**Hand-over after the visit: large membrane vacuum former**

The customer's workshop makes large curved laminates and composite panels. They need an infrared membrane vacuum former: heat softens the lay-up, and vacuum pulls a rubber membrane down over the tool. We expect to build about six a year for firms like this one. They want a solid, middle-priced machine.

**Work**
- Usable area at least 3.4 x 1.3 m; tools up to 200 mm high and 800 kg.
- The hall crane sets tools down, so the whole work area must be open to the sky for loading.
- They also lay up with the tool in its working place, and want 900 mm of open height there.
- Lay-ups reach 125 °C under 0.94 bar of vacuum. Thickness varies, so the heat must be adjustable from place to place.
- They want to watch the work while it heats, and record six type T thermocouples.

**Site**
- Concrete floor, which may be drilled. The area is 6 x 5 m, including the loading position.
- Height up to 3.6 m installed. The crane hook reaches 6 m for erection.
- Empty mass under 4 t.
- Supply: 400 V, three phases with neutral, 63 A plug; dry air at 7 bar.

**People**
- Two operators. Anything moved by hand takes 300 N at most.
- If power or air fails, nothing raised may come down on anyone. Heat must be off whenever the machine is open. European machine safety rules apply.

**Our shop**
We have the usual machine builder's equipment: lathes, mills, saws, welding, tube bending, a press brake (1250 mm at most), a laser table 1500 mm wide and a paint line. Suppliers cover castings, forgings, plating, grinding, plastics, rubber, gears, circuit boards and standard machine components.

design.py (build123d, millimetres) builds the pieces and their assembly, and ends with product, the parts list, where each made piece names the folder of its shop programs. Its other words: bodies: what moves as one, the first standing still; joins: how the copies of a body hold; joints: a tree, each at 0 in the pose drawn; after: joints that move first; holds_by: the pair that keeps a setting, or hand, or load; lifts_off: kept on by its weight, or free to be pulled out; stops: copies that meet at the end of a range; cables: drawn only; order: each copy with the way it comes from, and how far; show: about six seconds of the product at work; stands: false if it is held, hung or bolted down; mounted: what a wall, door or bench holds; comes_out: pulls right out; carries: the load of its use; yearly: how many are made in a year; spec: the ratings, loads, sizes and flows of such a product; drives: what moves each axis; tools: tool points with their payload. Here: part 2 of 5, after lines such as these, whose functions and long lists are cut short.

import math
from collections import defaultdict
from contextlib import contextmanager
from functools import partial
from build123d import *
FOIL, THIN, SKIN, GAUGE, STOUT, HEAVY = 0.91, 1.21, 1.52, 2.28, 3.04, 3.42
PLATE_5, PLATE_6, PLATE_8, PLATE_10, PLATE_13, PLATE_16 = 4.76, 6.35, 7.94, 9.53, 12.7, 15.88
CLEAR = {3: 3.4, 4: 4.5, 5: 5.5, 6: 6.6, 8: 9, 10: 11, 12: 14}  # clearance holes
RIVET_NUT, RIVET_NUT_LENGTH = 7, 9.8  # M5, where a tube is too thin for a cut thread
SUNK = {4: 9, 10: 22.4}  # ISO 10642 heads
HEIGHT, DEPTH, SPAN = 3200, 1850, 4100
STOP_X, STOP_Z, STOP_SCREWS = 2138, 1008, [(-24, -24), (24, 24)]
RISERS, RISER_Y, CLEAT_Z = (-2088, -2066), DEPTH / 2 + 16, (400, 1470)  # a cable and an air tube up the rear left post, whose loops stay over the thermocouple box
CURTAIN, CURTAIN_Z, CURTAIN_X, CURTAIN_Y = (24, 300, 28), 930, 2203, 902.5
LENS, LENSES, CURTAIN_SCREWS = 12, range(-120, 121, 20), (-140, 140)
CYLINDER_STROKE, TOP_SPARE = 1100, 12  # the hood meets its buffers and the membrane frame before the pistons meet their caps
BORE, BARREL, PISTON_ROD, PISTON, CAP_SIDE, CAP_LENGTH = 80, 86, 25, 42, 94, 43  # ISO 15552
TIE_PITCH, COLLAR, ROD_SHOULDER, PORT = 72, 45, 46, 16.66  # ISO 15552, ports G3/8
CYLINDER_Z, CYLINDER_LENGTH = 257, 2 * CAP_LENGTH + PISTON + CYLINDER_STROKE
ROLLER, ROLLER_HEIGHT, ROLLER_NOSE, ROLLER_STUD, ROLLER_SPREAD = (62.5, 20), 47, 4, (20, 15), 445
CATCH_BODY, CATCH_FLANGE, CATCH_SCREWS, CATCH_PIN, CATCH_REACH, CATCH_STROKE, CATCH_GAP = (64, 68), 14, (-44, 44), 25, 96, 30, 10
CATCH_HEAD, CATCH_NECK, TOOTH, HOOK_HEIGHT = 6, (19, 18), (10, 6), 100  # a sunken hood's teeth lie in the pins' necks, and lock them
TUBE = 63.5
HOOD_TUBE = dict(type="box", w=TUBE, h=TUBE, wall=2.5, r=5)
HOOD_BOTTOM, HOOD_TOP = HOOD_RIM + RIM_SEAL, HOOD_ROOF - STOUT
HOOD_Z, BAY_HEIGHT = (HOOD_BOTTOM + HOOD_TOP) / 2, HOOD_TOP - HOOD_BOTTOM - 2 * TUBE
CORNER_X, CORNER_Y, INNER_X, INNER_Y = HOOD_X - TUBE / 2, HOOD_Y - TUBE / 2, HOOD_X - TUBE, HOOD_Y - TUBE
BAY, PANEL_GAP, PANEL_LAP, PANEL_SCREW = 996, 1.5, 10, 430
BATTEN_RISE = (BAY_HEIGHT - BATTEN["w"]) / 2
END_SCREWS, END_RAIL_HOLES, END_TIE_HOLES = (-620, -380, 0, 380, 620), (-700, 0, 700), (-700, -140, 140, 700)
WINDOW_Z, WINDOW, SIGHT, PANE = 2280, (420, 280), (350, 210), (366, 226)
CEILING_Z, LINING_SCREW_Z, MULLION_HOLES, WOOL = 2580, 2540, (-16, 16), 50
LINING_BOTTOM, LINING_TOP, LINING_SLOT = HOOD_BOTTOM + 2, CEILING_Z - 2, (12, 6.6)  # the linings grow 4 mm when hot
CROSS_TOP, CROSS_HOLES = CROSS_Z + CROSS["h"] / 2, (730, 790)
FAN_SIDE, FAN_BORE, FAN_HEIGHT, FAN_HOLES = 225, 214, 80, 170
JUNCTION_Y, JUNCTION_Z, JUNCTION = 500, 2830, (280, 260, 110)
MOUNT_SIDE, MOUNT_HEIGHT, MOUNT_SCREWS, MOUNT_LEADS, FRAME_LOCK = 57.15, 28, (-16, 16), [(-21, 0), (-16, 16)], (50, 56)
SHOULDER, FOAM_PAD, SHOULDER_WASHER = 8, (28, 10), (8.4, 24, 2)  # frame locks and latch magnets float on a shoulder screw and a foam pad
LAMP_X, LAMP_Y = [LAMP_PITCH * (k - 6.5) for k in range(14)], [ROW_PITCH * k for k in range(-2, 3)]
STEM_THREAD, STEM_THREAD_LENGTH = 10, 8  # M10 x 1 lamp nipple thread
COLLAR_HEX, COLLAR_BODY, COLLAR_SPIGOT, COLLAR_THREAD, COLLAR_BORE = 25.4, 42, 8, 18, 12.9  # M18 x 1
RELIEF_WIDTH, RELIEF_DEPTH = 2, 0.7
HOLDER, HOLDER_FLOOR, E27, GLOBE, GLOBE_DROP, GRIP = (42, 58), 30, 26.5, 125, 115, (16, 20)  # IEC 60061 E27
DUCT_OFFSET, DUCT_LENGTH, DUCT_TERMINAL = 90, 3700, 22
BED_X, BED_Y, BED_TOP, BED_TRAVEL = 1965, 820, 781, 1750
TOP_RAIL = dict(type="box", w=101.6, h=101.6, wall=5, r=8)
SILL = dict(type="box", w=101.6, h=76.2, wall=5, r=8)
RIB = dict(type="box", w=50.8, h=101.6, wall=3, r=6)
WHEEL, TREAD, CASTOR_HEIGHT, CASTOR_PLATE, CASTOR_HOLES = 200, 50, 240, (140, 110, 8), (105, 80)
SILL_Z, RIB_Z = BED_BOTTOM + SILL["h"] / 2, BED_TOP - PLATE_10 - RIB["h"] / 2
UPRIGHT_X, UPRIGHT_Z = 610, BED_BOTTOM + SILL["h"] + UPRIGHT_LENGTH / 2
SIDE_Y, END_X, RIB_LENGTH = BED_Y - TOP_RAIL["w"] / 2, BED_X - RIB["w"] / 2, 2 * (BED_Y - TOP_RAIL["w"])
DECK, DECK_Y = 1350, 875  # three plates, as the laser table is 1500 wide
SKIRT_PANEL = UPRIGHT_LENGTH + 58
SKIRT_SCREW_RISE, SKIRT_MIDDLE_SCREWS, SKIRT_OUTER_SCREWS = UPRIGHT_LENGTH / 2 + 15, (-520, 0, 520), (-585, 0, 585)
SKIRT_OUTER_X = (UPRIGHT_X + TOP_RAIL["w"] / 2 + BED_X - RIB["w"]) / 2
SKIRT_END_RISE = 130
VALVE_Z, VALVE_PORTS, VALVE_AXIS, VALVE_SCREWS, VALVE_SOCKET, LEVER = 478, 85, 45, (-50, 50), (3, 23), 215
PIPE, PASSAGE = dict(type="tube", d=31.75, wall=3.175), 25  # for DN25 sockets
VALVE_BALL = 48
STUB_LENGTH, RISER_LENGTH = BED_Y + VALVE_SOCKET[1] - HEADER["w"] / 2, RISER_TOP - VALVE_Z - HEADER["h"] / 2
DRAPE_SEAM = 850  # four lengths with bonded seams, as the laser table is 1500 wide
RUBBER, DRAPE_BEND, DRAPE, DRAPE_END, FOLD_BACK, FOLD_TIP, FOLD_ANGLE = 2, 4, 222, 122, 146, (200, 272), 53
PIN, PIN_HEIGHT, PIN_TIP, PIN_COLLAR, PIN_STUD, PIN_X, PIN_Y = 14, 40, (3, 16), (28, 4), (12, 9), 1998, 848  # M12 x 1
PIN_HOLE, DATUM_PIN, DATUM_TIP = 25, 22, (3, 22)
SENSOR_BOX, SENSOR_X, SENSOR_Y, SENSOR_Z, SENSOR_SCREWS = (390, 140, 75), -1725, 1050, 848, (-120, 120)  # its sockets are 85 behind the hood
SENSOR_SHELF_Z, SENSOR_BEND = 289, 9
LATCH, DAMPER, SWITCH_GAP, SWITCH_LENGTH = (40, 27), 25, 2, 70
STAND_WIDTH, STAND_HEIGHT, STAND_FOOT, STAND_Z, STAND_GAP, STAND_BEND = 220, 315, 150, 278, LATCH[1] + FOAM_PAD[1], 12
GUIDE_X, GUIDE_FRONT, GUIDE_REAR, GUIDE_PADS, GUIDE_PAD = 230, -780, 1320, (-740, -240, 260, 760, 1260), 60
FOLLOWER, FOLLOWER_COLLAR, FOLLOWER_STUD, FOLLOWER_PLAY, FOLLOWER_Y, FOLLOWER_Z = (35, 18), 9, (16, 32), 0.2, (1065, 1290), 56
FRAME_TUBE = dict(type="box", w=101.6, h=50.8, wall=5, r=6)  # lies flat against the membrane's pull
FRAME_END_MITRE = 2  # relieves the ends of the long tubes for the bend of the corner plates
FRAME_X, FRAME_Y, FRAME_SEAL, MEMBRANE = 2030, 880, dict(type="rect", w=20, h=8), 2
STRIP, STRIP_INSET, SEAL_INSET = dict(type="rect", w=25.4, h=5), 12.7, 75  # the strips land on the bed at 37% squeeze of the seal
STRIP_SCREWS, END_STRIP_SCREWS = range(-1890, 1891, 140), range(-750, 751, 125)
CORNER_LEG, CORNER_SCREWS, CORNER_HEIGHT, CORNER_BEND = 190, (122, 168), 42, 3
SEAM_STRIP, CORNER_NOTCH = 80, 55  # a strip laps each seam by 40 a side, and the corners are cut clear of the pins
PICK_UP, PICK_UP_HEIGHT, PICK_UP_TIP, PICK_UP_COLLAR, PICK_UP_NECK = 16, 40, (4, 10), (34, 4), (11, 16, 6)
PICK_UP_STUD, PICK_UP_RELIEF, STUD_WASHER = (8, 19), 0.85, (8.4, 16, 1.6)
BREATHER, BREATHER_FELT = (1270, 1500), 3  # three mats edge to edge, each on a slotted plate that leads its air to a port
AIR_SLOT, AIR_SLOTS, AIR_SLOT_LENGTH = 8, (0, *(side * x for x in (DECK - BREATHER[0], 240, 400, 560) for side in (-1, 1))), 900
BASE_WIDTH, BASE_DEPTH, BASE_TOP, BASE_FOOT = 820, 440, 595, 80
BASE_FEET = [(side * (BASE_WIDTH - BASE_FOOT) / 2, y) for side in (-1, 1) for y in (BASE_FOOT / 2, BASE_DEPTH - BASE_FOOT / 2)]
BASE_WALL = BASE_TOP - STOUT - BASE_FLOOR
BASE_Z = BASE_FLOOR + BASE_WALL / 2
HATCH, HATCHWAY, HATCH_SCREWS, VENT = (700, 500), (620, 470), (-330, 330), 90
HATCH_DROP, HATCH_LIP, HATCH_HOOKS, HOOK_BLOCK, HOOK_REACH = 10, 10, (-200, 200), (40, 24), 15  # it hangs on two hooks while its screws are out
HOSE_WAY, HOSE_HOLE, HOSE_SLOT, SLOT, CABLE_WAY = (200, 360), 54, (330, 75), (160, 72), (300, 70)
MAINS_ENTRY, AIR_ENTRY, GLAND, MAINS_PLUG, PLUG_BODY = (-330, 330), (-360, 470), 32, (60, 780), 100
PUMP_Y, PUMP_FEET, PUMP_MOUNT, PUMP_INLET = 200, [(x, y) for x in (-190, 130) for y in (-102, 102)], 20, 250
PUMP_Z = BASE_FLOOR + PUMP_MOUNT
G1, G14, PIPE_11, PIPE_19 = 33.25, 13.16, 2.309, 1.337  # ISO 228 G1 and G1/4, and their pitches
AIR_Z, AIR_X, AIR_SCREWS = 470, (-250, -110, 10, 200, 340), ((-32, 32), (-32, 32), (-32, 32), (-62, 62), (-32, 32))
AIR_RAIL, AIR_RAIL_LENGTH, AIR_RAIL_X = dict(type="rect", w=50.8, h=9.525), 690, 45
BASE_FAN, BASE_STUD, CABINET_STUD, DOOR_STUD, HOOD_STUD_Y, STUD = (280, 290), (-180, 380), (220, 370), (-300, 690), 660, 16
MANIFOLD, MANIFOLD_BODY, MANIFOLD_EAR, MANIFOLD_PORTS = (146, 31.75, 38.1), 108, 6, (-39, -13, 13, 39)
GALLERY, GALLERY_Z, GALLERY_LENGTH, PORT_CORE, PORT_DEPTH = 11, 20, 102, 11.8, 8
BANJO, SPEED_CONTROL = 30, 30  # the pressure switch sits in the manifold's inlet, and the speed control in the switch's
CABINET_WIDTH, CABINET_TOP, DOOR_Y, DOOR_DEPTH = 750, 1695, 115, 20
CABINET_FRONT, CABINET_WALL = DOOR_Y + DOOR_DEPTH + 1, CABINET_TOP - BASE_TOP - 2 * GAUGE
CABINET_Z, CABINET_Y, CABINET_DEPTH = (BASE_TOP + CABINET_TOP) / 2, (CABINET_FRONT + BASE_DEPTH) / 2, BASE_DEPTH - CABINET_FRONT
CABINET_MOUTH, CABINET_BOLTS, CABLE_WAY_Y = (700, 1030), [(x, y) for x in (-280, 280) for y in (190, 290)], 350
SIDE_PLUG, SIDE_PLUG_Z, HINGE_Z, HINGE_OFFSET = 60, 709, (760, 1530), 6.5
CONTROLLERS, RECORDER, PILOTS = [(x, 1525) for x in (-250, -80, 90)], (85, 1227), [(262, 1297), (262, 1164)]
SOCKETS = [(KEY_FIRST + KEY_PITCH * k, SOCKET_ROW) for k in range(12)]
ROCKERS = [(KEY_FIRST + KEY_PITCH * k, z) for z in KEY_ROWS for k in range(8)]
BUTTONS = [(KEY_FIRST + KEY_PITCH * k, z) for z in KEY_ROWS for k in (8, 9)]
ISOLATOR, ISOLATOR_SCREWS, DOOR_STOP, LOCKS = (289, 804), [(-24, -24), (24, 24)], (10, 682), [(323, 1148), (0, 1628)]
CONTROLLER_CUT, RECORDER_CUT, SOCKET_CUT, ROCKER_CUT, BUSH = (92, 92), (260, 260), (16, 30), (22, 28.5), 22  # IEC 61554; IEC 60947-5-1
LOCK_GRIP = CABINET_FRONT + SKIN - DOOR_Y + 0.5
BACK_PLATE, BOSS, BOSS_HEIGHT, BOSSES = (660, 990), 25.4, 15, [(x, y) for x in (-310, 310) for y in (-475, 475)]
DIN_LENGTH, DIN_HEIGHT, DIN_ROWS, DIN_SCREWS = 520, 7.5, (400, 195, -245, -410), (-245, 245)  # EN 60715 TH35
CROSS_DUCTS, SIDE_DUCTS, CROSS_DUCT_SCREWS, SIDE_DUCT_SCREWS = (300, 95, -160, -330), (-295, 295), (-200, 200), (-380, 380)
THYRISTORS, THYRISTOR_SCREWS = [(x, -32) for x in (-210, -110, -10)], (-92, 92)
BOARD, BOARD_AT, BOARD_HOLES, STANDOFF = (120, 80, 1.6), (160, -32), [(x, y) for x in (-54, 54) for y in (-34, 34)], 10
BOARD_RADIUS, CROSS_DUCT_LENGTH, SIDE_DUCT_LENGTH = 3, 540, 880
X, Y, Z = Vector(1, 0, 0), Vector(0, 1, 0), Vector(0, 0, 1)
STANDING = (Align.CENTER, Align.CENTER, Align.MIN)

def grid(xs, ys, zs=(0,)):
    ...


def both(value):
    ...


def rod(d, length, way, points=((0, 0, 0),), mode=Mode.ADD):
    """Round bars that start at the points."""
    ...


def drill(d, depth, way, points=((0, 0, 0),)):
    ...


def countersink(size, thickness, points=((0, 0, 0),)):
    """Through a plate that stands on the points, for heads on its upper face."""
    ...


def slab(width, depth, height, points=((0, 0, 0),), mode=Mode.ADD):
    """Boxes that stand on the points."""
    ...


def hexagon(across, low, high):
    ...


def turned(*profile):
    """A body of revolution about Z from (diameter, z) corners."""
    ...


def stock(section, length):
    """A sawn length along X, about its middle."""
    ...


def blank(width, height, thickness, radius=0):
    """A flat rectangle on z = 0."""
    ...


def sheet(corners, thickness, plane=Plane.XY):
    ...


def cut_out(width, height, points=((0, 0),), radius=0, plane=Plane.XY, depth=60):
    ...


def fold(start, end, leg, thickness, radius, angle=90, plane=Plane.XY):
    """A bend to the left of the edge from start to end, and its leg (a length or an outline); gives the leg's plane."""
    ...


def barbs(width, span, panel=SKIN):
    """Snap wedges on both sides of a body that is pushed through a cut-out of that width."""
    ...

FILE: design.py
def make_valve_pipe():
    with BuildPart() as pipe:
        stock(PIPE, STUB_LENGTH)
    return pipe.part


def make_sensor_bracket():
    """Reaches out from the rear rail, under the drape, and up to the thermocouple box."""
    bend, half, reach = PLATE_6 + SENSOR_BEND, SENSOR_BOX[0] / 2 - 30, SENSOR_Y - BED_Y
    with BuildPart() as bracket:
        sheet([(-half, 0), (half, 0), (half, reach - SENSOR_BEND), (-half, reach - SENSOR_BEND)], PLATE_6)
        fold((-half, reach - SENSOR_BEND), (half, reach - SENSOR_BEND), SENSOR_Z + 60 - bend - SENSOR_SHELF_Z, PLATE_6, SENSOR_BEND)
        drill(CLEAR[5], PLATE_6, Y, grid(SENSOR_SCREWS, [reach], [SENSOR_Z - SENSOR_SHELF_Z]))
    return bracket.part


def bed_panel(width, screws, rise, pipes=()):
    with BuildPart() as panel:
        blank(width, SKIRT_PANEL, SKIN, 2)
        drill(CLEAR[5], SKIN, Z, grid(screws, both(rise)))
        if pipes:
            drill(PIPE["d"] + 14, SKIN, Z, grid(pipes, [VALVE_Z - UPRIGHT_Z]))
    return panel.part


def make_bed_middle_panel():
    return bed_panel(2 * UPRIGHT_X - TOP_RAIL["w"] - 2, SKIRT_MIDDLE_SCREWS, SKIRT_SCREW_RISE, both(UPRIGHT_X - VALVE_PORTS))


def make_bed_rear_panel():
    with BuildPart() as panel:
        add(bed_panel(2 * UPRIGHT_X - TOP_RAIL["w"] - 2, SKIRT_MIDDLE_SCREWS, SKIRT_SCREW_RISE))
        cut_out(SILL["w"] + 16, SILL["h"] + 16, [(-GUIDE_X, SILL_Z - UPRIGHT_Z)], 8)
    return panel.part


def make_bed_outer_panel():
    return bed_panel(2 * (BED_X - RIB["w"] - SKIRT_OUTER_X) - 2, SKIRT_OUTER_SCREWS, SKIRT_SCREW_RISE, [UPRIGHT_X + VALVE_PORTS - SKIRT_OUTER_X])


def make_bed_end_panel():
    return bed_panel(2 * SIDE_Y + 40, both(SIDE_Y), SKIRT_END_RISE)


def make_middle_drape():
    """The dark lower diaphragm lies on the deck and hangs over its edges."""
    with BuildPart() as drape:
        sheet([(0, -DECK_Y), (DRAPE_SEAM, -DECK_Y), (DRAPE_SEAM, DECK_Y), (0, DECK_Y)], RUBBER)
        fold((0, DECK_Y), (DRAPE_SEAM, DECK_Y), DRAPE, RUBBER, DRAPE_BEND, -90)
        fold((DRAPE_SEAM, -DECK_Y), (0, -DECK_Y), DRAPE, RUBBER, DRAPE_BEND, -90)
        drill(PASSAGE, RUBBER, Z)
    return drape.part


def make_end_drape():
    seam, half, edge, (out, down) = DRAPE_SEAM - DECK, DECK / 2, DECK_Y - DRAPE_BEND, FOLD_TIP
    length = half - seam - DRAPE_BEND
    crease = [(length - FOLD_BACK, DRAPE), (length - 13, 20)]
    ear = [(2 * edge, 0), (2 * edge + out, down), (2 * edge + 10, DRAPE), (2 * edge - 170, DRAPE_END)]
    with BuildPart() as drape:
        sheet([(seam, 0), (half, 0), (half, edge), (half - DRAPE_BEND, DECK_Y), (seam, DECK_Y)], RUBBER)
        skirt = fold((seam, DECK_Y), (half - DRAPE_BEND, DECK_Y), [(0, 0), (length, 0), *crease[::-1], (0, DRAPE)], RUBBER, DRAPE_BEND, -90)
        fold(*crease, [(0, 0), (math.dist(*crease), 0), (43, 243)], RUBBER, DRAPE_BEND, FOLD_ANGLE, skirt)  # the pleat at the corner
        mirror(about=Plane.XZ)
        fold((half, edge), (half, -edge), ear + [(2 * edge - s, h) for s, h in ear[::-1]], RUBBER, DRAPE_BEND, -90)
        drill(PASSAGE, RUBBER, Z)
        drill(PIN_COLLAR[0] + 3, RUBBER, Z, grid([PIN_X - DECK], both(PIN_Y)))
    return drape.part


def make_air_plate():
    with BuildPart() as plate:
        blank(*BREATHER, STOUT, 6)
        cut_out(2 * max(AIR_SLOTS) + 40, AIR_SLOT, radius=3)
        cut_out(AIR_SLOT, AIR_SLOT_LENGTH, grid(AIR_SLOTS, [0]), 3)
    return plate.part


def make_breather():
    with BuildPart() as cloth:
        blank(*BREATHER, BREATHER_FELT)
    return cloth.part


def stud_profile(d, length, depth):
    """A threaded stud under z = 0, with its relief."""
    return [(d - 2 * depth, 0), (d - 2 * depth, -RELIEF_WIDTH), (d, -RELIEF_WIDTH), (d, 0.8 - length), (d - 1.6, -length), (0, -length)]


def make_locating_pin(d=PIN, point=PIN_TIP):
    (tip, taper), (collar, height) = point, PIN_COLLAR
    with BuildPart() as pin:
        turned((0, PIN_HEIGHT), (tip, PIN_HEIGHT), (d, PIN_HEIGHT - taper), (d, height), (collar, height), (collar, 0), *stud_profile(*PIN_STUD, RELIEF_DEPTH))
        drill(4, d, X, [(-d / 2, 0, 8)])  # for a tommy bar
    return pin.part


def make_datum_pin():
    return make_locating_pin(DATUM_PIN, DATUM_TIP)


# ================================================================ membrane frame


def make_frame_long_tube():
    half, rise, wall = FRAME_TUBE["w"] / 2, FRAME_TUBE["h"] / 2, FRAME_TUBE["wall"]
    with BuildPart() as tube:
        stock(FRAME_TUBE, 2 * FRAME_X)
        for side in (-1, 1):
            slant = math.radians(FRAME_END_MITRE)
            split(bisect_by=Plane((side * FRAME_X, -half, 0), z_dir=(side * math.cos(slant), math.sin(slant), 0)), keep=Keep.BOTTOM)
        drill(4, wall, Z, grid(STRIP_SCREWS, [half - STRIP_INSET], [-rise]))
        drill(5, wall, -Y, grid([side * (FRAME_X - x) for side in (-1, 1) for x in CORNER_SCREWS], [half]))
        drill(CLEAR[PICK_UP_STUD[0]], wall, -Z, grid(both(CORNER_X), [CORNER_Y - FRAME_Y + half], [rise]))
        drill(PIN_HOLE, wall, Z, grid(both(PIN_X), [PIN_Y - FRAME_Y + half], [-rise]))
    return tube.part


def make_frame_end_tube():
    half, wall = FRAME_TUBE["w"] / 2, FRAME_TUBE["wall"]
    with BuildPart() as tube:
        stock(FRAME_TUBE, 2 * (FRAME_Y - FRAME_TUBE["w"]))
        drill(4, wall, Z, grid(END_STRIP_SCREWS, [half - STRIP_INSET], [-FRAME_TUBE["h"] / 2]))
        drill(5, wall, -Y, grid([side * (FRAME_Y - y) for side in (-1, 1) for y in CORNER_SCREWS], [half]))
    return tube.part


def make_frame_corner():
    """Its inside corner lies at x = 0, z = STOUT."""
    with BuildPart() as corner:
        sheet([(-CORNER_LEG, -CORNER_HEIGHT / 2), (-CORNER_BEND, -CORNER_HEIGHT / 2), (-CORNER_BEND, CORNER_HEIGHT / 2), (-CORNER_LEG, CORNER_HEIGHT / 2)], STOUT)
        fold((-CORNER_BEND, CORNER_HEIGHT / 2), (-CORNER_BEND, -CORNER_HEIGHT / 2), CORNER_LEG - CORNER_BEND, STOUT, CORNER_BEND)
        drill(CLEAR[5], STOUT, Z, grid([-x for x in CORNER_SCREWS], [0]))
        drill(CLEAR[5], STOUT, X, grid([0], [0], [STOUT + z for z in CORNER_SCREWS]))
    return corner.part


def make_pick_up_stud():
    """Stands on a corner of the frame; the balls of a frame lock close on its neck."""
    (tip, taper), (collar, height), (neck, low, width) = PICK_UP_TIP, PICK_UP_COLLAR, PICK_UP_NECK
    with BuildPart() as stud:
        turned((0, PICK_UP_HEIGHT), (tip, PICK_UP_HEIGHT), (PICK_UP, PICK_UP_HEIGHT - taper), (PICK_UP, low + width), (neck, low + width), (neck, low), (PICK_UP, low),
               (PICK_UP, height), (collar, height), (collar, 0), *stud_profile(*PICK_UP_STUD, PICK_UP_RELIEF))
        drill(4, PICK_UP, X, [(-PICK_UP / 2, 0, 10)])  # for a tommy bar
    return stud.part


def make_long_clamp_strip(screws=STRIP_SCREWS):
    with BuildPart() as strip:
        stock(STRIP, 2 * max(screws) + 100)
        countersink(4, STRIP["h"], grid(screws, [0], [-STRIP["h"] / 2]))
    return strip.part


def make_end_clamp_strip():
    return make_long_clamp_strip(END_STRIP_SCREWS)


def make_long_frame_seal():
    with BuildPart() as seal:
        stock(FRAME_SEAL, 2 * (FRAME_X - SEAL_INSET) + FRAME_SEAL["w"])
    return seal.part


def make_end_frame_seal():
    with BuildPart() as seal:
        stock(FRAME_SEAL, 2 * (FRAME_Y - SEAL_INSET) - FRAME_SEAL["w"])
    return seal.part


def membrane(first, last):
    """One of three lengths with lapped seams, as the laser table is 1500 wide."""
    sheet([(first, -FRAME_Y), (last, -FRAME_Y), (last, FRAME_Y), (first, FRAME_Y)], MEMBRANE)
    drill(CLEAR[4], MEMBRANE, Z, grid([x for x in STRIP_SCREWS if first < x < last], both(FRAME_Y - STRIP_INSET)))


def make_middle_membrane():
    with BuildPart() as skin:
        membrane(-DECK / 2, DECK / 2)
    return skin.part


def make_end_membrane():
    with BuildPart() as skin:
        membrane(DECK / 2, FRAME_X)
        drill(CLEAR[4], MEMBRANE, Z, grid([FRAME_X - STRIP_INSET], END_STRIP_SCREWS))
        cut_out(2 * CORNER_NOTCH, 2 * CORNER_NOTCH, grid([FRAME_X], both(FRAME_Y)), 10)
    return skin.part


def make_seam_strip():
    """Vulcanised on the side away from the work."""
    with BuildPart() as strip:
        blank(SEAM_STRIP, 2 * (FRAME_Y - FRAME_TUBE["w"]) - 1, MEMBRANE, 5)
    return strip.part


# ================================================================ pump base and cabinet


def wrap(width, height, depth, thickness):
    """Back and both sides of an enclosure, open toward +Z."""
    half = width / 2 - 2 * thickness
    blank(2 * half, height, thickness)
    fold((half, height / 2), (half, -height / 2), depth - 2 * thickness, thickness, thickness)
    fold((-half, -height / 2), (-half, height / 2), depth - 2 * thickness, thickness, thickness)


def make_base_shell():
    side = Plane((BASE_WIDTH / 2 - GAUGE, -BASE_Z, BASE_DEPTH), -Z, X)
    fan_x, fan_y = BASE_FAN[0], BASE_FAN[1] - BASE_Z
    with BuildPart() as shell:
        wrap(BASE_WIDTH, BASE_WALL, BASE_DEPTH - STOUT, GAUGE)
        drill(VENT, GAUGE, X, [(-BASE_WIDTH / 2, -12, BASE_DEPTH / 2)])
        drill(HOSE_HOLE, GAUGE, X, [side.from_local_coords(HOSE_WAY)])
        cut_out(*SLOT, [HOSE_SLOT], 15, side)
        cut_out(140, 8, grid((-240, -80), range(-200, -23, 16)), 3, depth=GAUGE)  # the pump's cooling air comes in
        cut_out(150, 8, grid([fan_x], [fan_y + dy for dy in range(-66, 67, 12)]), 3, depth=GAUGE)  # and the fan blows it out
        drill(CLEAR[5], GAUGE, Z, [(fan_x + x, fan_y + y) for x, y, _ in grid(both(FAN_HOLES / 2), both(FAN_HOLES / 2))])
        for d, (x, z) in ((GLAND + 0.5, MAINS_ENTRY), (25, AIR_ENTRY)):
            drill(d, GAUGE, Z, [(x, z - BASE_Z)])
    return shell.part


def make_base_front():
    with BuildPart() as front:
        blank(BASE_WIDTH, BASE_WALL, STOUT)
        cut_out(*HATCHWAY, [(0, -HATCH_DROP)], 8)
        drill(CLEAR[6], STOUT, Z, grid(HATCH_SCREWS, [-HATCH_DROP]))
    return front.part


def make_base_hatch():
    half, rise = HATCH[0] / 2, HATCH[1] / 2
    with BuildPart() as hatch:
        blank(*HATCH, SKIN, 4)
        fold((6 - half, rise), (half - 6, rise), HATCH_LIP, SKIN, SKIN)  # for the fingers
        drill(CLEAR[6], SKIN, Z, grid(HATCH_SCREWS, [0]))
    return hatch.part


def make_hook_block():
    """Stands on the hatchway's lower edge."""
    with BuildPart() as block:
        blank(*HOOK_BLOCK, HEAVY, 2)
    return block.part


def make_hook_tongue():
    with BuildPart() as tongue:
        blank(HOOK_BLOCK[0] - 10, HOOK_BLOCK[1] + HOOK_REACH - 5, HEAVY, 4)
    return tongue.part


def make_base_floor():
    with BuildPart() as floor:
        blank(BASE_WIDTH, BASE_DEPTH, PLATE_8, 3)
        drill(8, PLATE_8, Z, [(x, PUMP_Y + y - BASE_DEPTH / 2) for x, y in PUMP_FEET])
        drill(CLEAR[12], PLATE_8, Z, [(x, y - BASE_DEPTH / 2) for x, y in BASE_FEET])
    return floor.part


def make_base_top():
    with BuildPart() as top:
        blank(BASE_WIDTH, BASE_DEPTH, STOUT, 3)
        cut_out(*CABLE_WAY, [(0, CABLE_WAY_Y - BASE_DEPTH / 2)], 15)
        drill(CLEAR[6], STOUT, Z, [(x, y - BASE_DEPTH / 2) for x, y in CABINET_BOLTS])
    return top.part


def make_base_foot():
    with BuildPart() as foot:
        blank(BASE_FOOT, BASE_FOOT, PLATE_16, 8)
        drill(CLEAR[12], PLATE_16, Z)
    return foot.part


def make_air_rail():
    with BuildPart() as rail:
        stock(AIR_RAIL, AIR_RAIL_LENGTH)
        drill(5, AIR_RAIL["h"], Z, [(x + dx - AIR_RAIL_X, 0, -AIR_RAIL["h"] / 2) for x, holes in zip(AIR_X, AIR_SCREWS) for dx in holes])
    return rail.part


def make_air_manifold():
    """One G1/4 inlet at its end feeds a G1/4 outlet for each cylinder; the fixing ears keep clear of the gallery."""
    length, width, height = MANIFOLD
    inlet, outlets = [(-MANIFOLD_BODY / 2, 0, GALLERY_Z)], grid(MANIFOLD_PORTS, [0], [height])
    with BuildPart() as manifold:
        slab(length, width, MANIFOLD_EAR)
        slab(MANIFOLD_BODY, width, height)
        drill(CLEAR[5], MANIFOLD_EAR, Z, grid(AIR_SCREWS[3], [0]))
        drill(GALLERY, GALLERY_LENGTH, X, inlet)
        with Locations(Plane((GALLERY_LENGTH - MANIFOLD_BODY / 2, 0, GALLERY_Z), z_dir=X)):
            Cone(GALLERY / 2, 0, 0.3 * GALLERY, align=STANDING, mode=Mode.SUBTRACT)  # the drill's point
        drill(PORT_CORE, PORT_DEPTH + 4, X, inlet)
        drill(G14, PORT_DEPTH, X, inlet)
        drill(PORT_CORE, height - GALLERY_Z, -Z, outlets)
        drill(G14, PORT_DEPTH, -Z, outlets)
    return manifold.part


def make_cabinet_shell():
    with BuildPart() as shell:
        wrap(CABINET_WIDTH, CABINET_WALL, CABINET_DEPTH - SKIN, SKIN)
        drill(SIDE_PLUG, SKIN, X, [(-CABINET_WIDTH / 2, SIDE_PLUG_Z - CABINET_Z, CABINET_DEPTH / 2)])
        cut_out(120, 6, grid((-150, 0, 150), range(420, 505, 12)), 2, depth=SKIN)  # the base's fan draws air in here, behind the back plate
    return shell.part


def make_cabinet_front():
    with BuildPart() as front:
        blank(CABINET_WIDTH, CABINET_WALL, SKIN)
        cut_out(*CABINET_MOUTH, radius=8)
    return front.part


def make_cabinet_floor():
    with BuildPart() as floor:
        blank(CABINET_WIDTH, CABINET_DEPTH, GAUGE, 2)
        cut_out(CABLE_WAY[0] + 3, CABLE_WAY[1] + 3, [(0, CABLE_WAY_Y - CABINET_Y)], 16)
        drill(CLEAR[6], GAUGE, Z, [(x, y - CABINET_Y) for x, y in CABINET_BOLTS])
    return floor.part


def make_cabinet_roof():
    with BuildPart() as roof:
        blank(CABINET_WIDTH, CABINET_DEPTH, GAUGE, 2)
        drill(BUSH + 0.5, GAUGE, Z)
    return roof.part


def make_cabinet_door():
    half, rise, relief = CABINET_WIDTH / 2 - 2 * SKIN, CABINET_WALL / 2 - 2 * SKIN, 1
    corners = [(relief - half, rise), (half - relief, rise), (half, rise - relief), (half, relief - rise)]
    corners += [(-x, -y) for x, y in corners]
    on_door = lambda spots: [(x, z - CABINET_Z) for x, z in spots]
    with BuildPart() as door:
        sheet(corners, SKIN)
        for cut, spots in ((CONTROLLER_CUT, CONTROLLERS), (RECORDER_CUT, [RECORDER]), (SOCKET_CUT, SOCKETS), (ROCKER_CUT, ROCKERS)):
            cut_out(*cut, on_door(spots))
        drill(BUSH + 0.5, SKIN, Z, on_door([*PILOTS, *BUTTONS, *LOCKS, DOOR_STOP, ISOLATOR]))
        drill(CLEAR[4], SKIN, Z, on_door([(ISOLATOR[0] + x, ISOLATOR[1] + z) for x, z in ISOLATOR_SCREWS]))
        for first in range(0, 8, 2):
            fold(*corners[first:first + 2], DOOR_DEPTH - 2 * SKIN, SKIN, SKIN, -90)
    return door.part


def gear_screws():
    """The M4 holes in the back plate: DIN rails, ducts and thyristor units."""
    return {"rail": grid(DIN_SCREWS, DIN_ROWS), "duct": grid(CROSS_DUCT_SCREWS, CROSS_DUCTS) + grid(SIDE_DUCTS, SIDE_DUCT_SCREWS),
            "thyristor": [(x, y + dy, 0) for x, y in THYRISTORS for dy in THYRISTOR_SCREWS]}


def make_back_plate():
    with BuildPart() as plate:
        blank(*BACK_PLATE, PLATE_6, 6)
        drill(CLEAR[6], PLATE_6, Z, BOSSES)
        drill(4, PLATE_6, Z, [p for spots in gear_screws().values() for p in spots])
        drill(3, PLATE_6, Z, [(BOARD_AT[0] + x, BOARD_AT[1] + y) for x, y in BOARD_HOLES])
    return plate.part


def make_plate_boss():
    with BuildPart() as boss:
        rod(BOSS, BOSS_HEIGHT, Z)
        drill(6, BOSS_HEIGHT, Z)
    return boss.part


def make_interlock_board():
    """While the hood-down, bed-home and over-temperature chain is closed, its relays pass each phase's 0 to 10 V demand and feed the contactors' coils."""
    with BuildPart() as board:
        blank(*BOARD, BOARD_RADIUS)
        drill(3.2, BOARD[2], Z, BOARD_HOLES)
    return board.part


# ================================================================ bought units

BUTTON_HEADS = {4: (7.6, 2.2, 2.5), 5: (9.5, 2.75, 3), 6: (10.5, 3.3, 4), 8: (14, 4.4, 5)}  # ISO 7380: head, height, key
CAP_HEADS = {3: (5.5, 2.5), 6: (10, 5), 8: (13, 6), 10: (16, 8)}  # ISO 4762: head, key


def shank(d, length):
    turned((0, 0), (d, 0), (d, 0.5 - length), (d - 1, -length), (0, -length))


def key_socket(key, top, depth):
    with BuildSketch(Plane.XY.offset(top), mode=Mode.PRIVATE) as socket:
        RegularPolygon(key / 2, 6, major_radius=False)
    extrude(socket.sketch, amount=-depth, mode=Mode.SUBTRACT)


def make_button_screw(d, length):
    head, height, key = BUTTON_HEADS[d]
    with BuildPart() as screw:
        turned((0, 0), (head, 0), (head, 0.15 * height), (0.8 * head, 0.6 * height), (0.45 * head, height), (0, height))
        shank(d, length)
        key_socket(key, height, 0.6 * height)
    return screw.part


def make_cap_screw(d, length):
    head, key = CAP_HEADS[d]
    with BuildPart() as screw:
        rod(head, d, Z)
        shank(d, length)
        key_socket(key, d, 0.55 * d)
    return screw.part


def make_hex_bolt(length):
    with BuildPart() as bolt:  # ISO 4017 M10
        hexagon(16, 0, 6.4)
        shank(10, length)
    return bolt.part


def make_flange_bolt():
    with BuildPart() as bolt:  # DIN 6921 M10 x 30
        rod(22, 2, Z)
        hexagon(15, 2, 10)
        shank(10, 30)
    return bolt.part


def make_sunk_screw(d, length):
    head = (SUNK[d] - d) / 2
    with BuildPart() as screw:  # ISO 10642
        turned((0, 0), (SUNK[d], 0), (d, -head), (d, 0.5 - length), (d - 1, -length), (0, -length))
        key_socket({4: 2.5, 10: 6}[d], 0, 0.4 * d)
    return screw.part


def make_rivet_nut():
    """As set; its reduced head and the collar behind the wall are left off."""
    with BuildPart() as nut:
        turned((5.6, 0), (RIVET_NUT, 0), (RIVET_NUT, -RIVET_NUT_LENGTH), (5, -RIVET_NUT_LENGTH), (5, -4), (5.6, -4))
    return nut.part


def make_shoulder_screw(length):
    """ISO 7379; the shoulder's end is z = 0."""
    with BuildPart() as screw:
        turned((0, 0), (SHOULDER, 0), (SHOULDER, length), (13, length), (13, length + 5.5), (0, length + 5.5))
        shank(6, 11)
        key_socket(4, length + 5.5, 3.3)
    return screw.part


def make_washer(bore, outside, thickness):
    with BuildPart() as washer:
        turned((bore, 0), (outside, 0), (outside, thickness), (bore, thickness))
    return washer.part


def make_nut(d, across, height):
    with BuildPart() as nut:
        hexagon(across, 0, height)
        drill(d, height, Z)
    return nut.part


def make_floor_anchor(grip):
    """Stud, washer and nut; the 110 mm that are bonded into the concrete are left off."""
    with BuildPart() as anchor:
        rod(12, grip + 20, Z, [(0, 0, -grip)])
        rod(24, 2.5, Z)
        hexagon(18, 2.5, 13)
    return anchor.part


def make_cylinder_barrel():
    top, ties = CYLINDER_LENGTH, grid(both(TIE_PITCH / 2), both(TIE_PITCH / 2))
    with BuildPart() as barrel:
        slab(CAP_SIDE, CAP_SIDE, CAP_LENGTH, grid([0], [0], (0, top - CAP_LENGTH)))
        fillet(barrel.edges().filter_by(Axis.Z), 9)
        rod(BARREL, top, Z)
        rod(10, top, Z, ties)
        rod(COLLAR, top + 38, Z, [(0, 0, -4)])
        drill(BORE, PISTON + CYLINDER_STROKE, Z, [(0, 0, CAP_LENGTH)])
        drill(PISTON_ROD + 0.2, top, Z, [(0, 0, CAP_LENGTH)])
        drill(10, 16, Z, ties)
        drill(10, 16, -Z, [(x, y, top) for x, y, _ in ties])
        drill(PORT, 10, -X, grid([CAP_SIDE / 2], [0], (CAP_LENGTH / 2, top - CAP_LENGTH / 2)))
        drill(10, CAP_SIDE / 2 + 5, -X, [(CAP_SIDE / 2, 0, CAP_LENGTH / 2)])
        drill(10, CAP_LENGTH, Z, [(0, 0, CAP_LENGTH / 2)])
        drill(10, CAP_SIDE / 2, -X, [(CAP_SIDE / 2, 0, top - CAP_LENGTH / 2)])
    return barrel.part


def make_cylinder_rod():
    """Its shoulder is z = 0."""
    bottom = CAP_LENGTH - CYLINDER_LENGTH - ROD_SHOULDER
    with BuildPart() as piston:
        turned((0, bottom), (BORE - 0.2, bottom), (BORE - 0.2, bottom + PISTON), (PISTON_ROD, bottom + PISTON), (PISTON_ROD, 0), (20, 0), (20, 39), (18, 40), (0, 40))
    return piston.part


def make_flow_control():
    """Limits its cylinder's speed if a tube bursts, and holds the air there until the pilot port on its tip is fed."""
    with BuildPart() as elbow:
        rod(PORT, 8, -Z)
        hexagon(20, 0, 6)
        rod(20, 32, Z)
        rod(8, 42, Z)
        rod(17, 28, X, [(0, 0, 18)])
        rod(7, 18, -X, grid([0], [0], (13, 24)))  # a needle for each way
        drill(7, 28, Z, [(0, 0, -8)])
        drill(10, 28, X, [(0, 0, 18)])
    return elbow.part


def make_air_silencer():
    with BuildPart() as silencer:
        rod(PORT, 8, -Z)
        hexagon(20, 0, 6)
        turned((0, 6), (18, 6), (12, 28), (5, 28), (5, 36), (0, 36))  # with its throttle screw
    return silencer.part


def make_reed_switch():
    """Clamps onto a tie rod, which lies along Z."""
    with BuildPart() as switch:
        slab(22, 14, 30, [(6.5, 0, -15)])
        drill(10, 30, Z, [(0, 0, -15)])
        slab(10, 10, 30, [(-5, 0, -15)], Mode.SUBTRACT)
    return switch.part


def make_roller_hub():
    """Its shoulder is z = 0; the axial roller in its nose is drawn as a crown."""
    ring = ROLLER_HEIGHT - ROLLER_NOSE - ROLLER[1]
    with BuildPart() as hub:
        shank(*ROLLER_STUD)
        hexagon(36, 0, ring - 0.1)
        turned((0, 0), (30, 0), (30, ring + ROLLER[1] + 0.1), (40, ring + ROLLER[1] + 0.1), (40, ROLLER_HEIGHT - 2), (16, ROLLER_HEIGHT), (0, ROLLER_HEIGHT))
    return hub.part


def make_roller_ring(size, bore, low):
    d, width = size
    with BuildPart() as ring:
        turned((bore + 0.1, low), (d - 2, low), (d, low + 1), (d, low + width - 1), (d - 2, low + width), (bore + 0.1, low + width))
    return ring.part

def make_follower_stud():
    """Its shoulder is z = 0."""
    top = FOLLOWER_COLLAR + FOLLOWER[1] + 0.1
    with BuildPart() as stud:
        shank(*FOLLOWER_STUD)
        turned((0, 0), (27, 0), (27, FOLLOWER_COLLAR - 0.1), (20, FOLLOWER_COLLAR - 0.1), (20, top), (27, top), (27, top + 1), (0, top + 1))
        key_socket(8, top + 1, 6)
    return stud.part


def make_light_curtain():
    """Its lenses are on z = 0 and look along -Z."""
    with BuildPart() as curtain:
        blank(*CURTAIN, 3)
        drill(LENS - 2, 1, Z, grid([0], LENSES))
        drill(5, 10, Z, grid([0], CURTAIN_SCREWS))
    return curtain.part


def make_catch_cylinder():
    side, length = CATCH_BODY
    with BuildPart() as body:
        blank(side, 2 * max(CATCH_SCREWS) + 22, CATCH_FLANGE, 6)
        blank(side, side, length, 6)
        slab(side + 12, 16, 36, [(0, 0, CATCH_FLANGE)])  # air port, and a switch for each end of the stroke
        drill(50, CATCH_STROKE + 12.2, Z, [(0, 0, 8)])
        drill(CATCH_PIN + 0.1, length, Z, [(0, 0, 8)])
        drill(CLEAR[10], CATCH_FLANGE, Z, grid([0], CATCH_SCREWS))
    return body.part


def make_catch_pin():
    low, (neck, width), head = CATCH_STROKE + 8.1, CATCH_NECK, CATCH_REACH - CATCH_HEAD
    with BuildPart() as pin:
        turned((0, low), (49.9, low), (49.9, low + 12), (CATCH_PIN, low + 12), (CATCH_PIN, head - width), (neck, head - width), (neck, head), (CATCH_PIN, head),
               (CATCH_PIN, CATCH_REACH - 1), (CATCH_PIN - 2, CATCH_REACH), (0, CATCH_REACH))
    return pin.part


def make_cable_cleat():
    with BuildPart() as cleat:
        blank(50, 25, 30, 3)
        for x, d in zip(RISERS, (12.5, 8.5)):
            drill(d, 25, Y, [(sum(RISERS) / 2 - x, -12.5, RISER_Y - DEPTH / 2)])
    return cleat.part


def make_power_cleat():
    with BuildPart() as cleat:
        blank(44, 40, 40, 3)
        drill(26.5, 40, Y, [(0, -20, 20)])
    return cleat.part


def make_floor_cover(width, length, height):
    """Open at both ends; its anchors are left off."""
    with BuildPart() as cover:
        slab(width, length, height)
        slab(width + 40, length, 2)
        slab(width - 4, length, height - 2, mode=Mode.SUBTRACT)
    return cover.part


def make_star_knob():
    with BuildPart() as knob:
        turned((0, 0), (24, 0), (24, 16), (50, 22), (50, 32), (0, 34))
        with PolarLocations(29, 7):
            Cylinder(7, 34, align=STANDING, mode=Mode.SUBTRACT)
        shank(12, 25)
    return knob.part


def make_earth_stud():
    with BuildPart() as stud:
        rod(6, STUD, Z)
        rod(12, 5, Z)  # flange, ring terminal and toothed washer
        hexagon(10, 5, 10)
    return stud.part


def make_stop_station():
    with BuildPart() as box:
        blank(68, 68, 36, 5)
        drill(CLEAR[4], 36, Z, STOP_SCREWS)
        drill(9, 33, -Z, [(x, y, 36) for x, y in STOP_SCREWS])
    return box.part


def make_stop_mushroom():
    with BuildPart() as head:
        turned((0, 0), (26, 0), (26, 12), (40, 14), (40, 21), (30, 26), (0, 27))
    return head.part


def make_shock_absorber():
    """Its stop collar is z = 0, and its plunger is pushed home."""
    with BuildPart() as absorber:
        rod(DAMPER, 115, Z)
        hexagon(32, STAND_GAP - 8, STAND_GAP)  # front lock nut
    return absorber.part


def make_holding_magnet(d, height):
    """The pole face is z = 0."""
    with BuildPart() as magnet:
        rod(d, height, Z)
        drill(6, 13, -Z, [(0, 0, height)])
    return magnet.part


def make_frame_lock():
    """Its mouth is z = 0 and leads the stud in from 13 aside; its balls, spring and piston are left undrawn."""
    d, height = FRAME_LOCK
    bore, depth = PICK_UP + 0.2, PICK_UP_HEIGHT - PICK_UP_COLLAR[1] + 2
    with BuildPart() as lock:
        turned((30, 0), (d, 0), (d, height), (0, height), (0, depth), (bore, depth), (bore, 10))
        drill(6, 13, -Z, [(0, 0, height)])
    return lock.part


def make_home_switch():
    with BuildPart() as switch:
        rod(12, SWITCH_LENGTH, -Z, [(0, 0, STAND_GAP - SWITCH_GAP)])
        hexagon(17, -PLATE_10 - 4, -PLATE_10)  # lock nut
    return switch.part


def make_pane():
    with BuildPart() as pane:
        blank(*PANE, PLATE_5, 2)
    return pane.part


def make_wool(width, window):
    with BuildPart() as wool:
        slab(width, LINING_TOP - HOOD_BOTTOM - TUBE, WOOL, [(0, (LINING_TOP + HOOD_BOTTOM + TUBE) / 2 - WINDOW_Z, 0)])
        if window:
            cut_out(SIGHT[0] + 6, SIGHT[1] + 6)
    return wool.part


def make_tube_plug():
    """Its ribs are drawn as pressed flat."""
    inside = TUBE - 2 * HOOD_TUBE["wall"]
    with BuildPart() as plug:
        blank(inside, inside, 15, HOOD_TUBE["r"] - HOOD_TUBE["wall"])
        slab(inside - 5, inside - 5, 12, mode=Mode.SUBTRACT)
    return plug.part


def make_fan_frame():
    with BuildPart() as frame:
        blank(FAN_SIDE, FAN_SIDE, 4, 20)
        rod(FAN_BORE + 6, FAN_HEIGHT, Z)
        drill(FAN_BORE, FAN_HEIGHT, Z)
        for d in range(30, FAN_BORE, 26):  # finger guard
            turned((d, FAN_HEIGHT - 3), (d + 5, FAN_HEIGHT - 3), (d + 5, FAN_HEIGHT), (d, FAN_HEIGHT))
        for size in ((FAN_BORE + 2, 6), (6, FAN_BORE + 2)):
            slab(*size, 6, grid([0], [0], (0, FAN_HEIGHT - 6)))
        rod(90, 10, Z)
        drill(CLEAR[5], 4, Z, grid(both(FAN_HOLES / 2), both(FAN_HOLES / 2)))
    return frame.part


def make_fan_rotor():
    with BuildPart() as rotor:
        rod(90, 56, Z, [(0, 0, 10)])
        with Locations(*[Rot(0, 0, 72 * k) * Pos(66, 0, 40) * Rot(35, 0, 0) for k in range(5)]):
            Box(68, 62, 2)
    return rotor.part


def make_lamp_holder():
    """The stem's shoulder is z = 0."""
    d, height = HOLDER
    with BuildPart() as holder:
        turned((STEM_THREAD, 0), (20, 0), (d, -16), (d, -height), (E27, -height), (E27, -HOLDER_FLOOR), (0, -HOLDER_FLOOR), (0, -12), (STEM_THREAD, -12))
    return holder.part


def make_lamp():
    """The cap's contact is z = 0."""
    neck = HOLDER[1] - HOLDER_FLOOR
    with BuildPart() as lamp:
        turned((0, 0), (E27, 0), (E27, -neck - 1), (36, -neck - 6), (48, GLOBE / 2 - GLOBE_DROP - 6), (0, GLOBE / 2 - GLOBE_DROP - 6))
        with Locations((0, 0, -GLOBE_DROP)):
            Sphere(GLOBE / 2)
    return lamp.part


def make_cord_grip():
    d, height = GRIP
    with BuildPart() as grip:
        turned((STEM_THREAD, 0), (d, 0), (d, height - 4), (11, height), (6, height), (6, 10), (STEM_THREAD, 10))
    return grip.part


def make_thumb_screw():
    with BuildPart() as screw:
        turned((0, 0), (10, 0), (10, 7.5), (20, 7.5), (20, 11.5), (0, 11.5))
        shank(5, 12)
    return screw.part


def make_terminal_duct():
    with BuildPart() as duct:
        slab(DUCT_LENGTH, 40, 30)
        slab(DUCT_LENGTH, 37, 30, [(0, 0, 1.5)], Mode.SUBTRACT)
        slab(24, 26, DUCT_TERMINAL, grid([12 - DUCT_LENGTH / 2, *LAMP_X], [0]))
        drill(CLEAR[5], 1.5, Z, grid(both(BAY), [0]))
    return duct.part


def make_pyrometer():
    with BuildPart() as sensor:
        hexagon(24, -8, 0)
        rod(COLLAR_THREAD, 85, Z)
        drill(12, 3, Z, [(0, 0, -8)])
    return sensor.part


def make_limit_sensor():
    with BuildPart() as sensor:
        hexagon(24, -8, 0)
        rod(COLLAR_THREAD, 40, Z)
        drill(12, 3, Z, [(0, 0, -8)])
    return sensor.part


def make_junction_box():
    width, height, depth = JUNCTION
    lug = HOOD_Z + BATTEN_RISE - JUNCTION_Z
    with BuildPart() as box:
        blank(width, height, depth, 6)
        slab(width, 40, 2, [(0, height / 2 + 15, 0)])
        rod(46, 40, -Y, [(0, -height / 2, depth / 2)])  # gland M40, for cables of 19 to 28
        slab(width - 3, height - 3, depth - 3, [(0, 0, 1.5)], Mode.SUBTRACT)
        slab(200, 50, 50, [(0, -5, depth - 51)])  # terminal row
        cut_out(150, 60, radius=10, depth=2)
        drill(26.5, 45, Y, [(0, -height / 2 - 40, depth / 2)])
        drill(CLEAR[5], 2, Z, [(JUNCTION_Y - y, lug) for y in END_SCREWS[3:]])
    return box.part


def cross_member_unit(width, height):
    slab(width, 76, 3)
    slab(width, 44, height)
    drill(CLEAR[5], 3, Z, grid([0], both((CROSS_HOLES[1] - CROSS_HOLES[0]) / 2)))


def make_signal_box():
    with BuildPart() as box:
        cross_member_unit(160, 60)
    return box.part


def make_frame_valve():
    with BuildPart() as valve:
        cross_member_unit(70, 40)
    return valve.part


def make_grommet(hole, bore, panel):
    with BuildPart() as grommet:
        turned((bore, 2), (hole + 6, 2), (hole + 6, 0), (hole, 0), (hole, -panel), (hole + 1.4, -panel), (hole - 1, -panel - 3), (bore, -panel - 3))
    return grommet.part


def make_cable_entry_frame(size, panel):
    width, height = size
    with BuildPart() as frame:
        blank(width + 16, height + 16, 8, 20)
        with BuildSketch():
            RectangleRounded(width - 0.3, height - 0.3, 15)
        extrude(amount=-panel - 10)
        barbs(width, height / 3, panel)
        cut_out(width - 8, height - 8, radius=11, plane=Plane.XY.offset(-panel - 10))
    return frame.part


def make_mains_plug():
    with BuildPart() as plug:  # IEC 60309, 63 A
        turned((0, 0), (36, 0), (44, 30), (76, 60), (82, 150), (PLUG_BODY, 150), (PLUG_BODY, 176), (69.5, 176), (69.5, 240), (62, 240), (62, 180), (0, 180))
        rod(8, 55, Z, [(18 * math.cos(math.radians(72 * k)), 18 * math.sin(math.radians(72 * k)), 180) for k in range(5)])
    return plug.part


def make_gland(thread, bore):
    with BuildPart() as gland:
        hexagon(1.25 * thread, 0, 8)
        turned((0, -12), (thread, -12), (thread, 8), (1.2 * thread, 8), (1.2 * thread, thread - 4), (thread - 2, thread + 4), (0, thread + 4))
        drill(bore, thread + 16, Z, [(0, 0, -12)])
    return gland.part


def make_castor_fork():
    length, width, thickness = CASTOR_PLATE
    axle, holes = WHEEL / 2 - CASTOR_HEIGHT, grid(both(CASTOR_HOLES[0] / 2), both(CASTOR_HOLES[1] / 2))
    with BuildPart() as fork:
        slab(length, width, thickness, [(0, 0, -thickness)])
        fillet(fork.edges().filter_by(Axis.Z), 11)
        for y in (-TREAD / 2 - 4, TREAD / 2 + 4 + thickness):
            sheet([(-42, -thickness), (-42, -40), (-18, axle - 16), (18, axle - 16), (42, -40), (42, -thickness)], thickness, Plane.XZ.offset(-y))
        rod(20, TREAD + 28, Y, [(0, -TREAD / 2 - 14, axle)])
        drill(CLEAR[10], thickness, -Z, holes)
    return fork.part


def make_castor_wheel():
    rim, half = WHEEL - 32, TREAD / 2
    side = [(20.1, half + 3.8), (60, half + 3.8), (64, 12), (rim, 12), (rim + 4, half), (WHEEL - 8, half), (WHEEL, half - 4)]
    with BuildPart() as wheel:
        turned(*side, *[(d, -z) for d, z in side[::-1]])
    return wheel.part


def make_valve_body():
    """Double-union ball valve with an elbow at each end, which turns into the bed."""
    mouth, floor = VALVE_SOCKET
    ports = grid(both(VALVE_PORTS), [0])
    with BuildPart() as valve:
        blank(50, 2 * max(VALVE_SCREWS) + 20, 5, 6)
        rod(44, VALVE_AXIS + 42, Z)
        rod(44, 2 * VALVE_PORTS, X, [(-VALVE_PORTS, 0, VALVE_AXIS)])
        rod(58, 60, X, [(-30, 0, VALVE_AXIS)])
        rod(74, 26, X, grid((-56, 30), [0], [VALVE_AXIS]))  # union nuts
        rod(48, VALVE_AXIS + 26 - mouth, Z, [(x, y, mouth) for x, y, _ in ports])
        drill(PASSAGE, 2 * VALVE_PORTS, X, [(-VALVE_PORTS, 0, VALVE_AXIS)])
        drill(PASSAGE + 2, VALVE_AXIS + 15, Z, ports)
        drill(PIPE["d"] + 0.1, floor, Z, ports)
        with Locations((0, 0, VALVE_AXIS)):
            Sphere(VALVE_BALL / 2 + 0.05, mode=Mode.SUBTRACT)
        drill(14.1, 50, Z, [(0, 0, VALVE_AXIS)])
        drill(CLEAR[5], 5, Z, grid([0], VALVE_SCREWS))
    return valve.part


def make_valve_lever():
    hub = VALVE_AXIS + 42.2
    with BuildPart() as lever:
        with Locations((0, 0, VALVE_AXIS)):
            Sphere(VALVE_BALL / 2)
        rod(14, 50, Z, [(0, 0, VALVE_AXIS)])
        drill(PASSAGE, 60, X, [(-30, 0, VALVE_AXIS)])
        rod(34, 16, Z, [(0, 0, hub)])
        sheet([(0, -13), (LEVER - 6, -11), (LEVER, -6), (LEVER, 6), (LEVER - 6, 11), (0, 13)], 12, Plane.XY.offset(hub + 4))
    return lever.part


def make_valve_tail():
    with BuildPart() as tail:
        turned((PASSAGE, 0), (PIPE["d"], 0), (PIPE["d"], 50), (30, 52), (30, 66), (33, 66), (29, 85), (PASSAGE, 85))
        turned((PIPE["d"] - 2, 46), (43, 46), (43, 82), (40.4, 82), (40.4, 50), (PIPE["d"] - 2, 50))  # ferrule
    return tail.part


def make_vent_filter():
    with BuildPart() as vent:
        turned((PASSAGE, 0), (PIPE["d"], 0), (PIPE["d"], 130), (0, 130), (0, 126), (PASSAGE, 126))
        drill(10, 60, X, grid([-30], [0], range(55, 120, 15)))
    return vent.part


def make_sensor_box():
    width, height, depth = SENSOR_BOX
    with BuildPart() as box:
        blank(width, height, depth, 4)
        cut_out(16, 8, grid(range(-140, 41, 36), [32]), plane=Plane.XY.offset(depth - 10))  # type T sockets
        cut_out(60, 24, [(125, 14)], plane=Plane.XY.offset(depth - 10))
        drill(5, 10, Z, grid(SENSOR_SCREWS, [0]))
    return box.part


def make_vacuum_pump():
    axis = 125
    with BuildPart() as pump:
        slab(50, 230, 6, grid(sorted({x for x, _ in PUMP_FEET}), [0]))
        slab(400, 90, 60, [(-30, 0, 0)])
        rod(160, 230, X, [(-290, 0, axis)])  # motor
        with Locations(*[Pos(-165, 0, axis) * Rot(22.5 * k, 0, 0) for k in range(8)]):
            Box(150, 178, 4)  # cooling fins
        rod(184, 50, X, [(-292, 0, axis)])  # fan cowl
        slab(90, 90, 50, [(-165, 0, axis + 70)])  # terminal box
        rod(150, 300, X, [(-60, 0, axis)])  # coupling housing and vane stator
        slab(220, 150, 130, [(170, 0, 110)])  # oil separator
        rod(60, PUMP_INLET - axis, Z, [(0, 0, axis)])  # inlet with its check valve
        drill(G1, 20, -Z, [(0, 0, PUMP_INLET)])
        drill(CLEAR[8], 6, Z, PUMP_FEET)
    return pump.part


def make_pump_mount():
    with BuildPart() as mount:
        rod(30, PUMP_MOUNT, Z)
        shank(8, 12)
        drill(8, 12, -Z, [(0, 0, PUMP_MOUNT)])
    return mount.part


def make_inlet_filter():
    rise = HOSE_WAY[1] - PUMP_Z - PUMP_INLET
    with BuildPart() as bowl:
        turned((PASSAGE, -16), (G1, -16), (G1, 0), (50, 0), (50, 12), (112, 24), (112, 130), (120, 130), (120, 142), (0, 150), (0, 136), (104, 130), (104, 30), (PASSAGE, 24))
        rod(46, 30, X, [(50, 0, rise)])
        drill(PASSAGE, 50, X, [(30, 0, rise)])
        drill(G1, 18, -X, [(80, 0, rise)])
    return bowl.part


def make_vacuum_control_valve():
    """Flow along Z; coil and pressure transmitter stand along X."""
    with BuildPart() as valve:
        rod(G1, 16, -Z)
        slab(56, 56, 85)
        rod(44, 85, X, [(0, 0, 28)])
        rod(24, 70, X, [(0, 0, 68)])
        drill(PASSAGE, 110, Z, [(0, 0, -16)])
        drill(G1, 18, -Z, [(0, 0, 85)])
    return valve.part


def make_pump_tail():
    with BuildPart() as tail:
        hexagon(38, 0, 10)
        turned((0, -15), (G1, -15), (G1, 0), (30, 10), (30, 30), (33, 30), (29, 50), (0, 50))
        turned((30, 8), (43, 8), (43, 46), (40.4, 46), (40.4, 12), (30, 12))  # ferrule
        drill(PASSAGE, 70, Z, [(0, 0, -15)])
    return tail.part


def wall_foot():
    blank(2 * max(AIR_SCREWS[0]) + 16, 24, 3, 3)
    drill(CLEAR[5], 3, Z, grid(AIR_SCREWS[0], [0]))


def make_filter_regulator():
    with BuildPart() as unit:
        wall_foot()
        slab(48, 48, 56)
        rod(40, 150, Y, [(0, -100, 30)])  # bowl and knob
        rod(40, 70, Z)  # gauge
    return unit.part


def make_air_valve(coils):
    with BuildPart() as valve:
        wall_foot()
        slab(40, 70, 36)
        slab(24, 36, 30, grid([0], (53, -53)[:coils]))
    return valve.part


def make_air_distributor():
    with BuildPart() as block:
        wall_foot()
        slab(48, 30, 30)
    return block.part


def make_air_fitting():
    with BuildPart() as fitting:
        rod(G14, 7, -Z)
        hexagon(17, 0, 18)
        drill(7, 25, Z, [(0, 0, -7)])
        drill(10, 14, -Z, [(0, 0, 18)])
    return fitting.part


def make_speed_control():
    """Meters the air of all four cylinders together, so that they stand at one pressure."""
    with BuildPart() as control:
        rod(G14, 7, -Z)
        hexagon(17, 0, 6)
        rod(17, SPEED_CONTROL, Z)
        for way in (X, Y):  # a needle for each way
            rod(7, 18, way, [(0, 0, 11)])
        drill(7, SPEED_CONTROL + 7, Z, [(0, 0, -7)])
        drill(10, 14, -Z, [(0, 0, SPEED_CONTROL)])
    return control.part


def make_pressure_switch():
    """On a banjo, through which the air passes."""
    with BuildPart() as switch:
        rod(G14, 7, -Z)
        rod(20, BANJO, Z)
        rod(20, 45, X, [(0, 0, BANJO / 2 + 3)])
        drill(7, BANJO + 7, Z, [(0, 0, -7)])
        drill(G14, PORT_DEPTH, -Z, [(0, 0, BANJO)])
    return switch.part


def make_hatch_screw():
    with BuildPart() as screw:
        rod(30, 12, Z)
        shank(6, 12)
        sheet([(0, -9), (55, -6), (55, 6), (0, 9)], 8, Plane.XY.offset(6))
    return screw.part


def round_cover(hole, panel):
    turned((0, 3), (hole + 4, 3), (hole + 8, 0), (hole - 0.2, 0), (hole - 0.2, -panel), (hole + 1, -panel), (hole - 1, -panel - 6), (hole - 4, -panel - 6), (hole - 4, 1), (0, 1))


def make_vent_grille():
    with BuildPart() as grille:
        round_cover(VENT, GAUGE)
        cut_out(56, 6, grid([0], range(-24, 25, 12)), 2)
    return grille.part


def make_side_plug():
    with BuildPart() as plug:
        round_cover(SIDE_PLUG, SKIN)
    return plug.part


def make_hinge_half(upper):
    """About its pin; the leaf is welded on the cabinet's side or the door's rim."""
    with BuildPart() as half:
        rod(12, 30, Z, [(0, 0, 0 if upper else -30)])
        slab(3, 16, 30, [(HINGE_OFFSET - 1.5, -9, 0) if upper else (HINGE_OFFSET - 1.5, 9, -30)])
        rod(7.1 if upper else 7, 20 if upper else 18, Z, mode=Mode.SUBTRACT if upper else Mode.ADD)
    return half.part


def panel_unit(cut, rim, proud, depth):
    """A snap-in instrument: bezel in front of the door, case behind."""
    blank(cut[0] + 2 * rim, cut[1] + 2 * rim, proud, 1)
    slab(cut[0] - 0.3, cut[1] - 0.3, depth, [(0, 0, -depth)])
    barbs(cut[0], cut[1] / 2)


def make_temperature_controller():
    with BuildPart() as unit:
        panel_unit(CONTROLLER_CUT, 2, 8, 80)
        slab(14, 9, 9, grid(range(-30, 31, 20), [-35]))
    return unit.part


def make_controller_display():
    with BuildPart() as display:
        slab(82, 58, 0.6, [(0, 12, 8)])
    return display.part


def make_recorder():
    with BuildPart() as unit:
        panel_unit(RECORDER_CUT, 10, 35, 150)
        cut_out(236, 236, plane=Plane.XY.offset(27))
    return unit.part


def make_recorder_chart():
    with BuildPart() as chart:
        slab(224, 165, 3, [(0, -33, 27)])
    return chart.part


def make_thermocouple_socket():
    with BuildPart() as socket:
        panel_unit(SOCKET_CUT, 3, 3, 22)
        drill(4.5, 12, -Z, grid([0], both(5.5), [3]))
    return socket.part


def make_zone_switch():
    with BuildPart() as switch:
        panel_unit(ROCKER_CUT, 1.5, 2.2, 26)
        sheet([(-12, 2.2), (12, 2.2), (12, 8), (0, 4.5), (-12, 3)], 18, Plane.YZ.offset(-9))
    return switch.part


def make_bush_unit(head, height, depth=42):
    """A 22 mm pilot lamp, push button or beacon."""
    with BuildPart() as unit:
        turned((0, -depth), (BUSH, -depth), (BUSH, 0), (head, 0), (head, 0.6 * height), (0.8 * head, height), (0, height))
    return unit.part


def make_lock_barrel():
    with BuildPart() as barrel:
        turned((13.1, 4), (24, 4), (28, 0), (BUSH, 0), (BUSH, -18), (13.1, -18))
    return barrel.part


def make_lock_plug():
    with BuildPart() as plug:
        turned((0, 6), (17, 6), (17, 4), (13, 4), (13, -LOCK_GRIP), (0, -LOCK_GRIP))
        slab(8, 8, 2.8, [(0, 0, -LOCK_GRIP - 2.8)])
        slab(2, 18, 2, [(0, 0, 4.5)], Mode.SUBTRACT)
        drill(4, 12, Z, [(0, 0, -LOCK_GRIP - 3)])
    return plug.part


def make_lock_cam():
    with BuildPart() as cam:
        slab(48, 18, 3, [(14, 0, 0)])
        cut_out(8.1, 8.1)
    return cam.part


def make_isolator():
    with BuildPart() as switch:
        slab(62, 62, 75, [(0, 0, -SKIN - 75)])
        drill(4, 10, -Z, [(x, y, -SKIN) for x, y in ISOLATOR_SCREWS])
    return switch.part


def make_isolator_handle():
    with BuildPart() as handle:
        blank(64, 64, 3, 8)
        rod(50, 22, Z)
        slab(16, 78, 30, [(0, -14, 4)])
        rod(8, SKIN, -Z)
        drill(CLEAR[4], 3, Z, ISOLATOR_SCREWS)
    return handle.part


def make_din_rail():
    side = [(13.5, 0), (13.5, DIN_HEIGHT - 1), (17.5, DIN_HEIGHT - 1), (17.5, DIN_HEIGHT), (12.5, DIN_HEIGHT), (12.5, 1)]
    with BuildPart() as rail:
        sheet(side + [(-y, z) for y, z in side[::-1]], DIN_LENGTH, Plane.YZ.offset(-DIN_LENGTH / 2))
        drill(CLEAR[4], 1, Z, grid(DIN_SCREWS, [0]))
    return rail.part
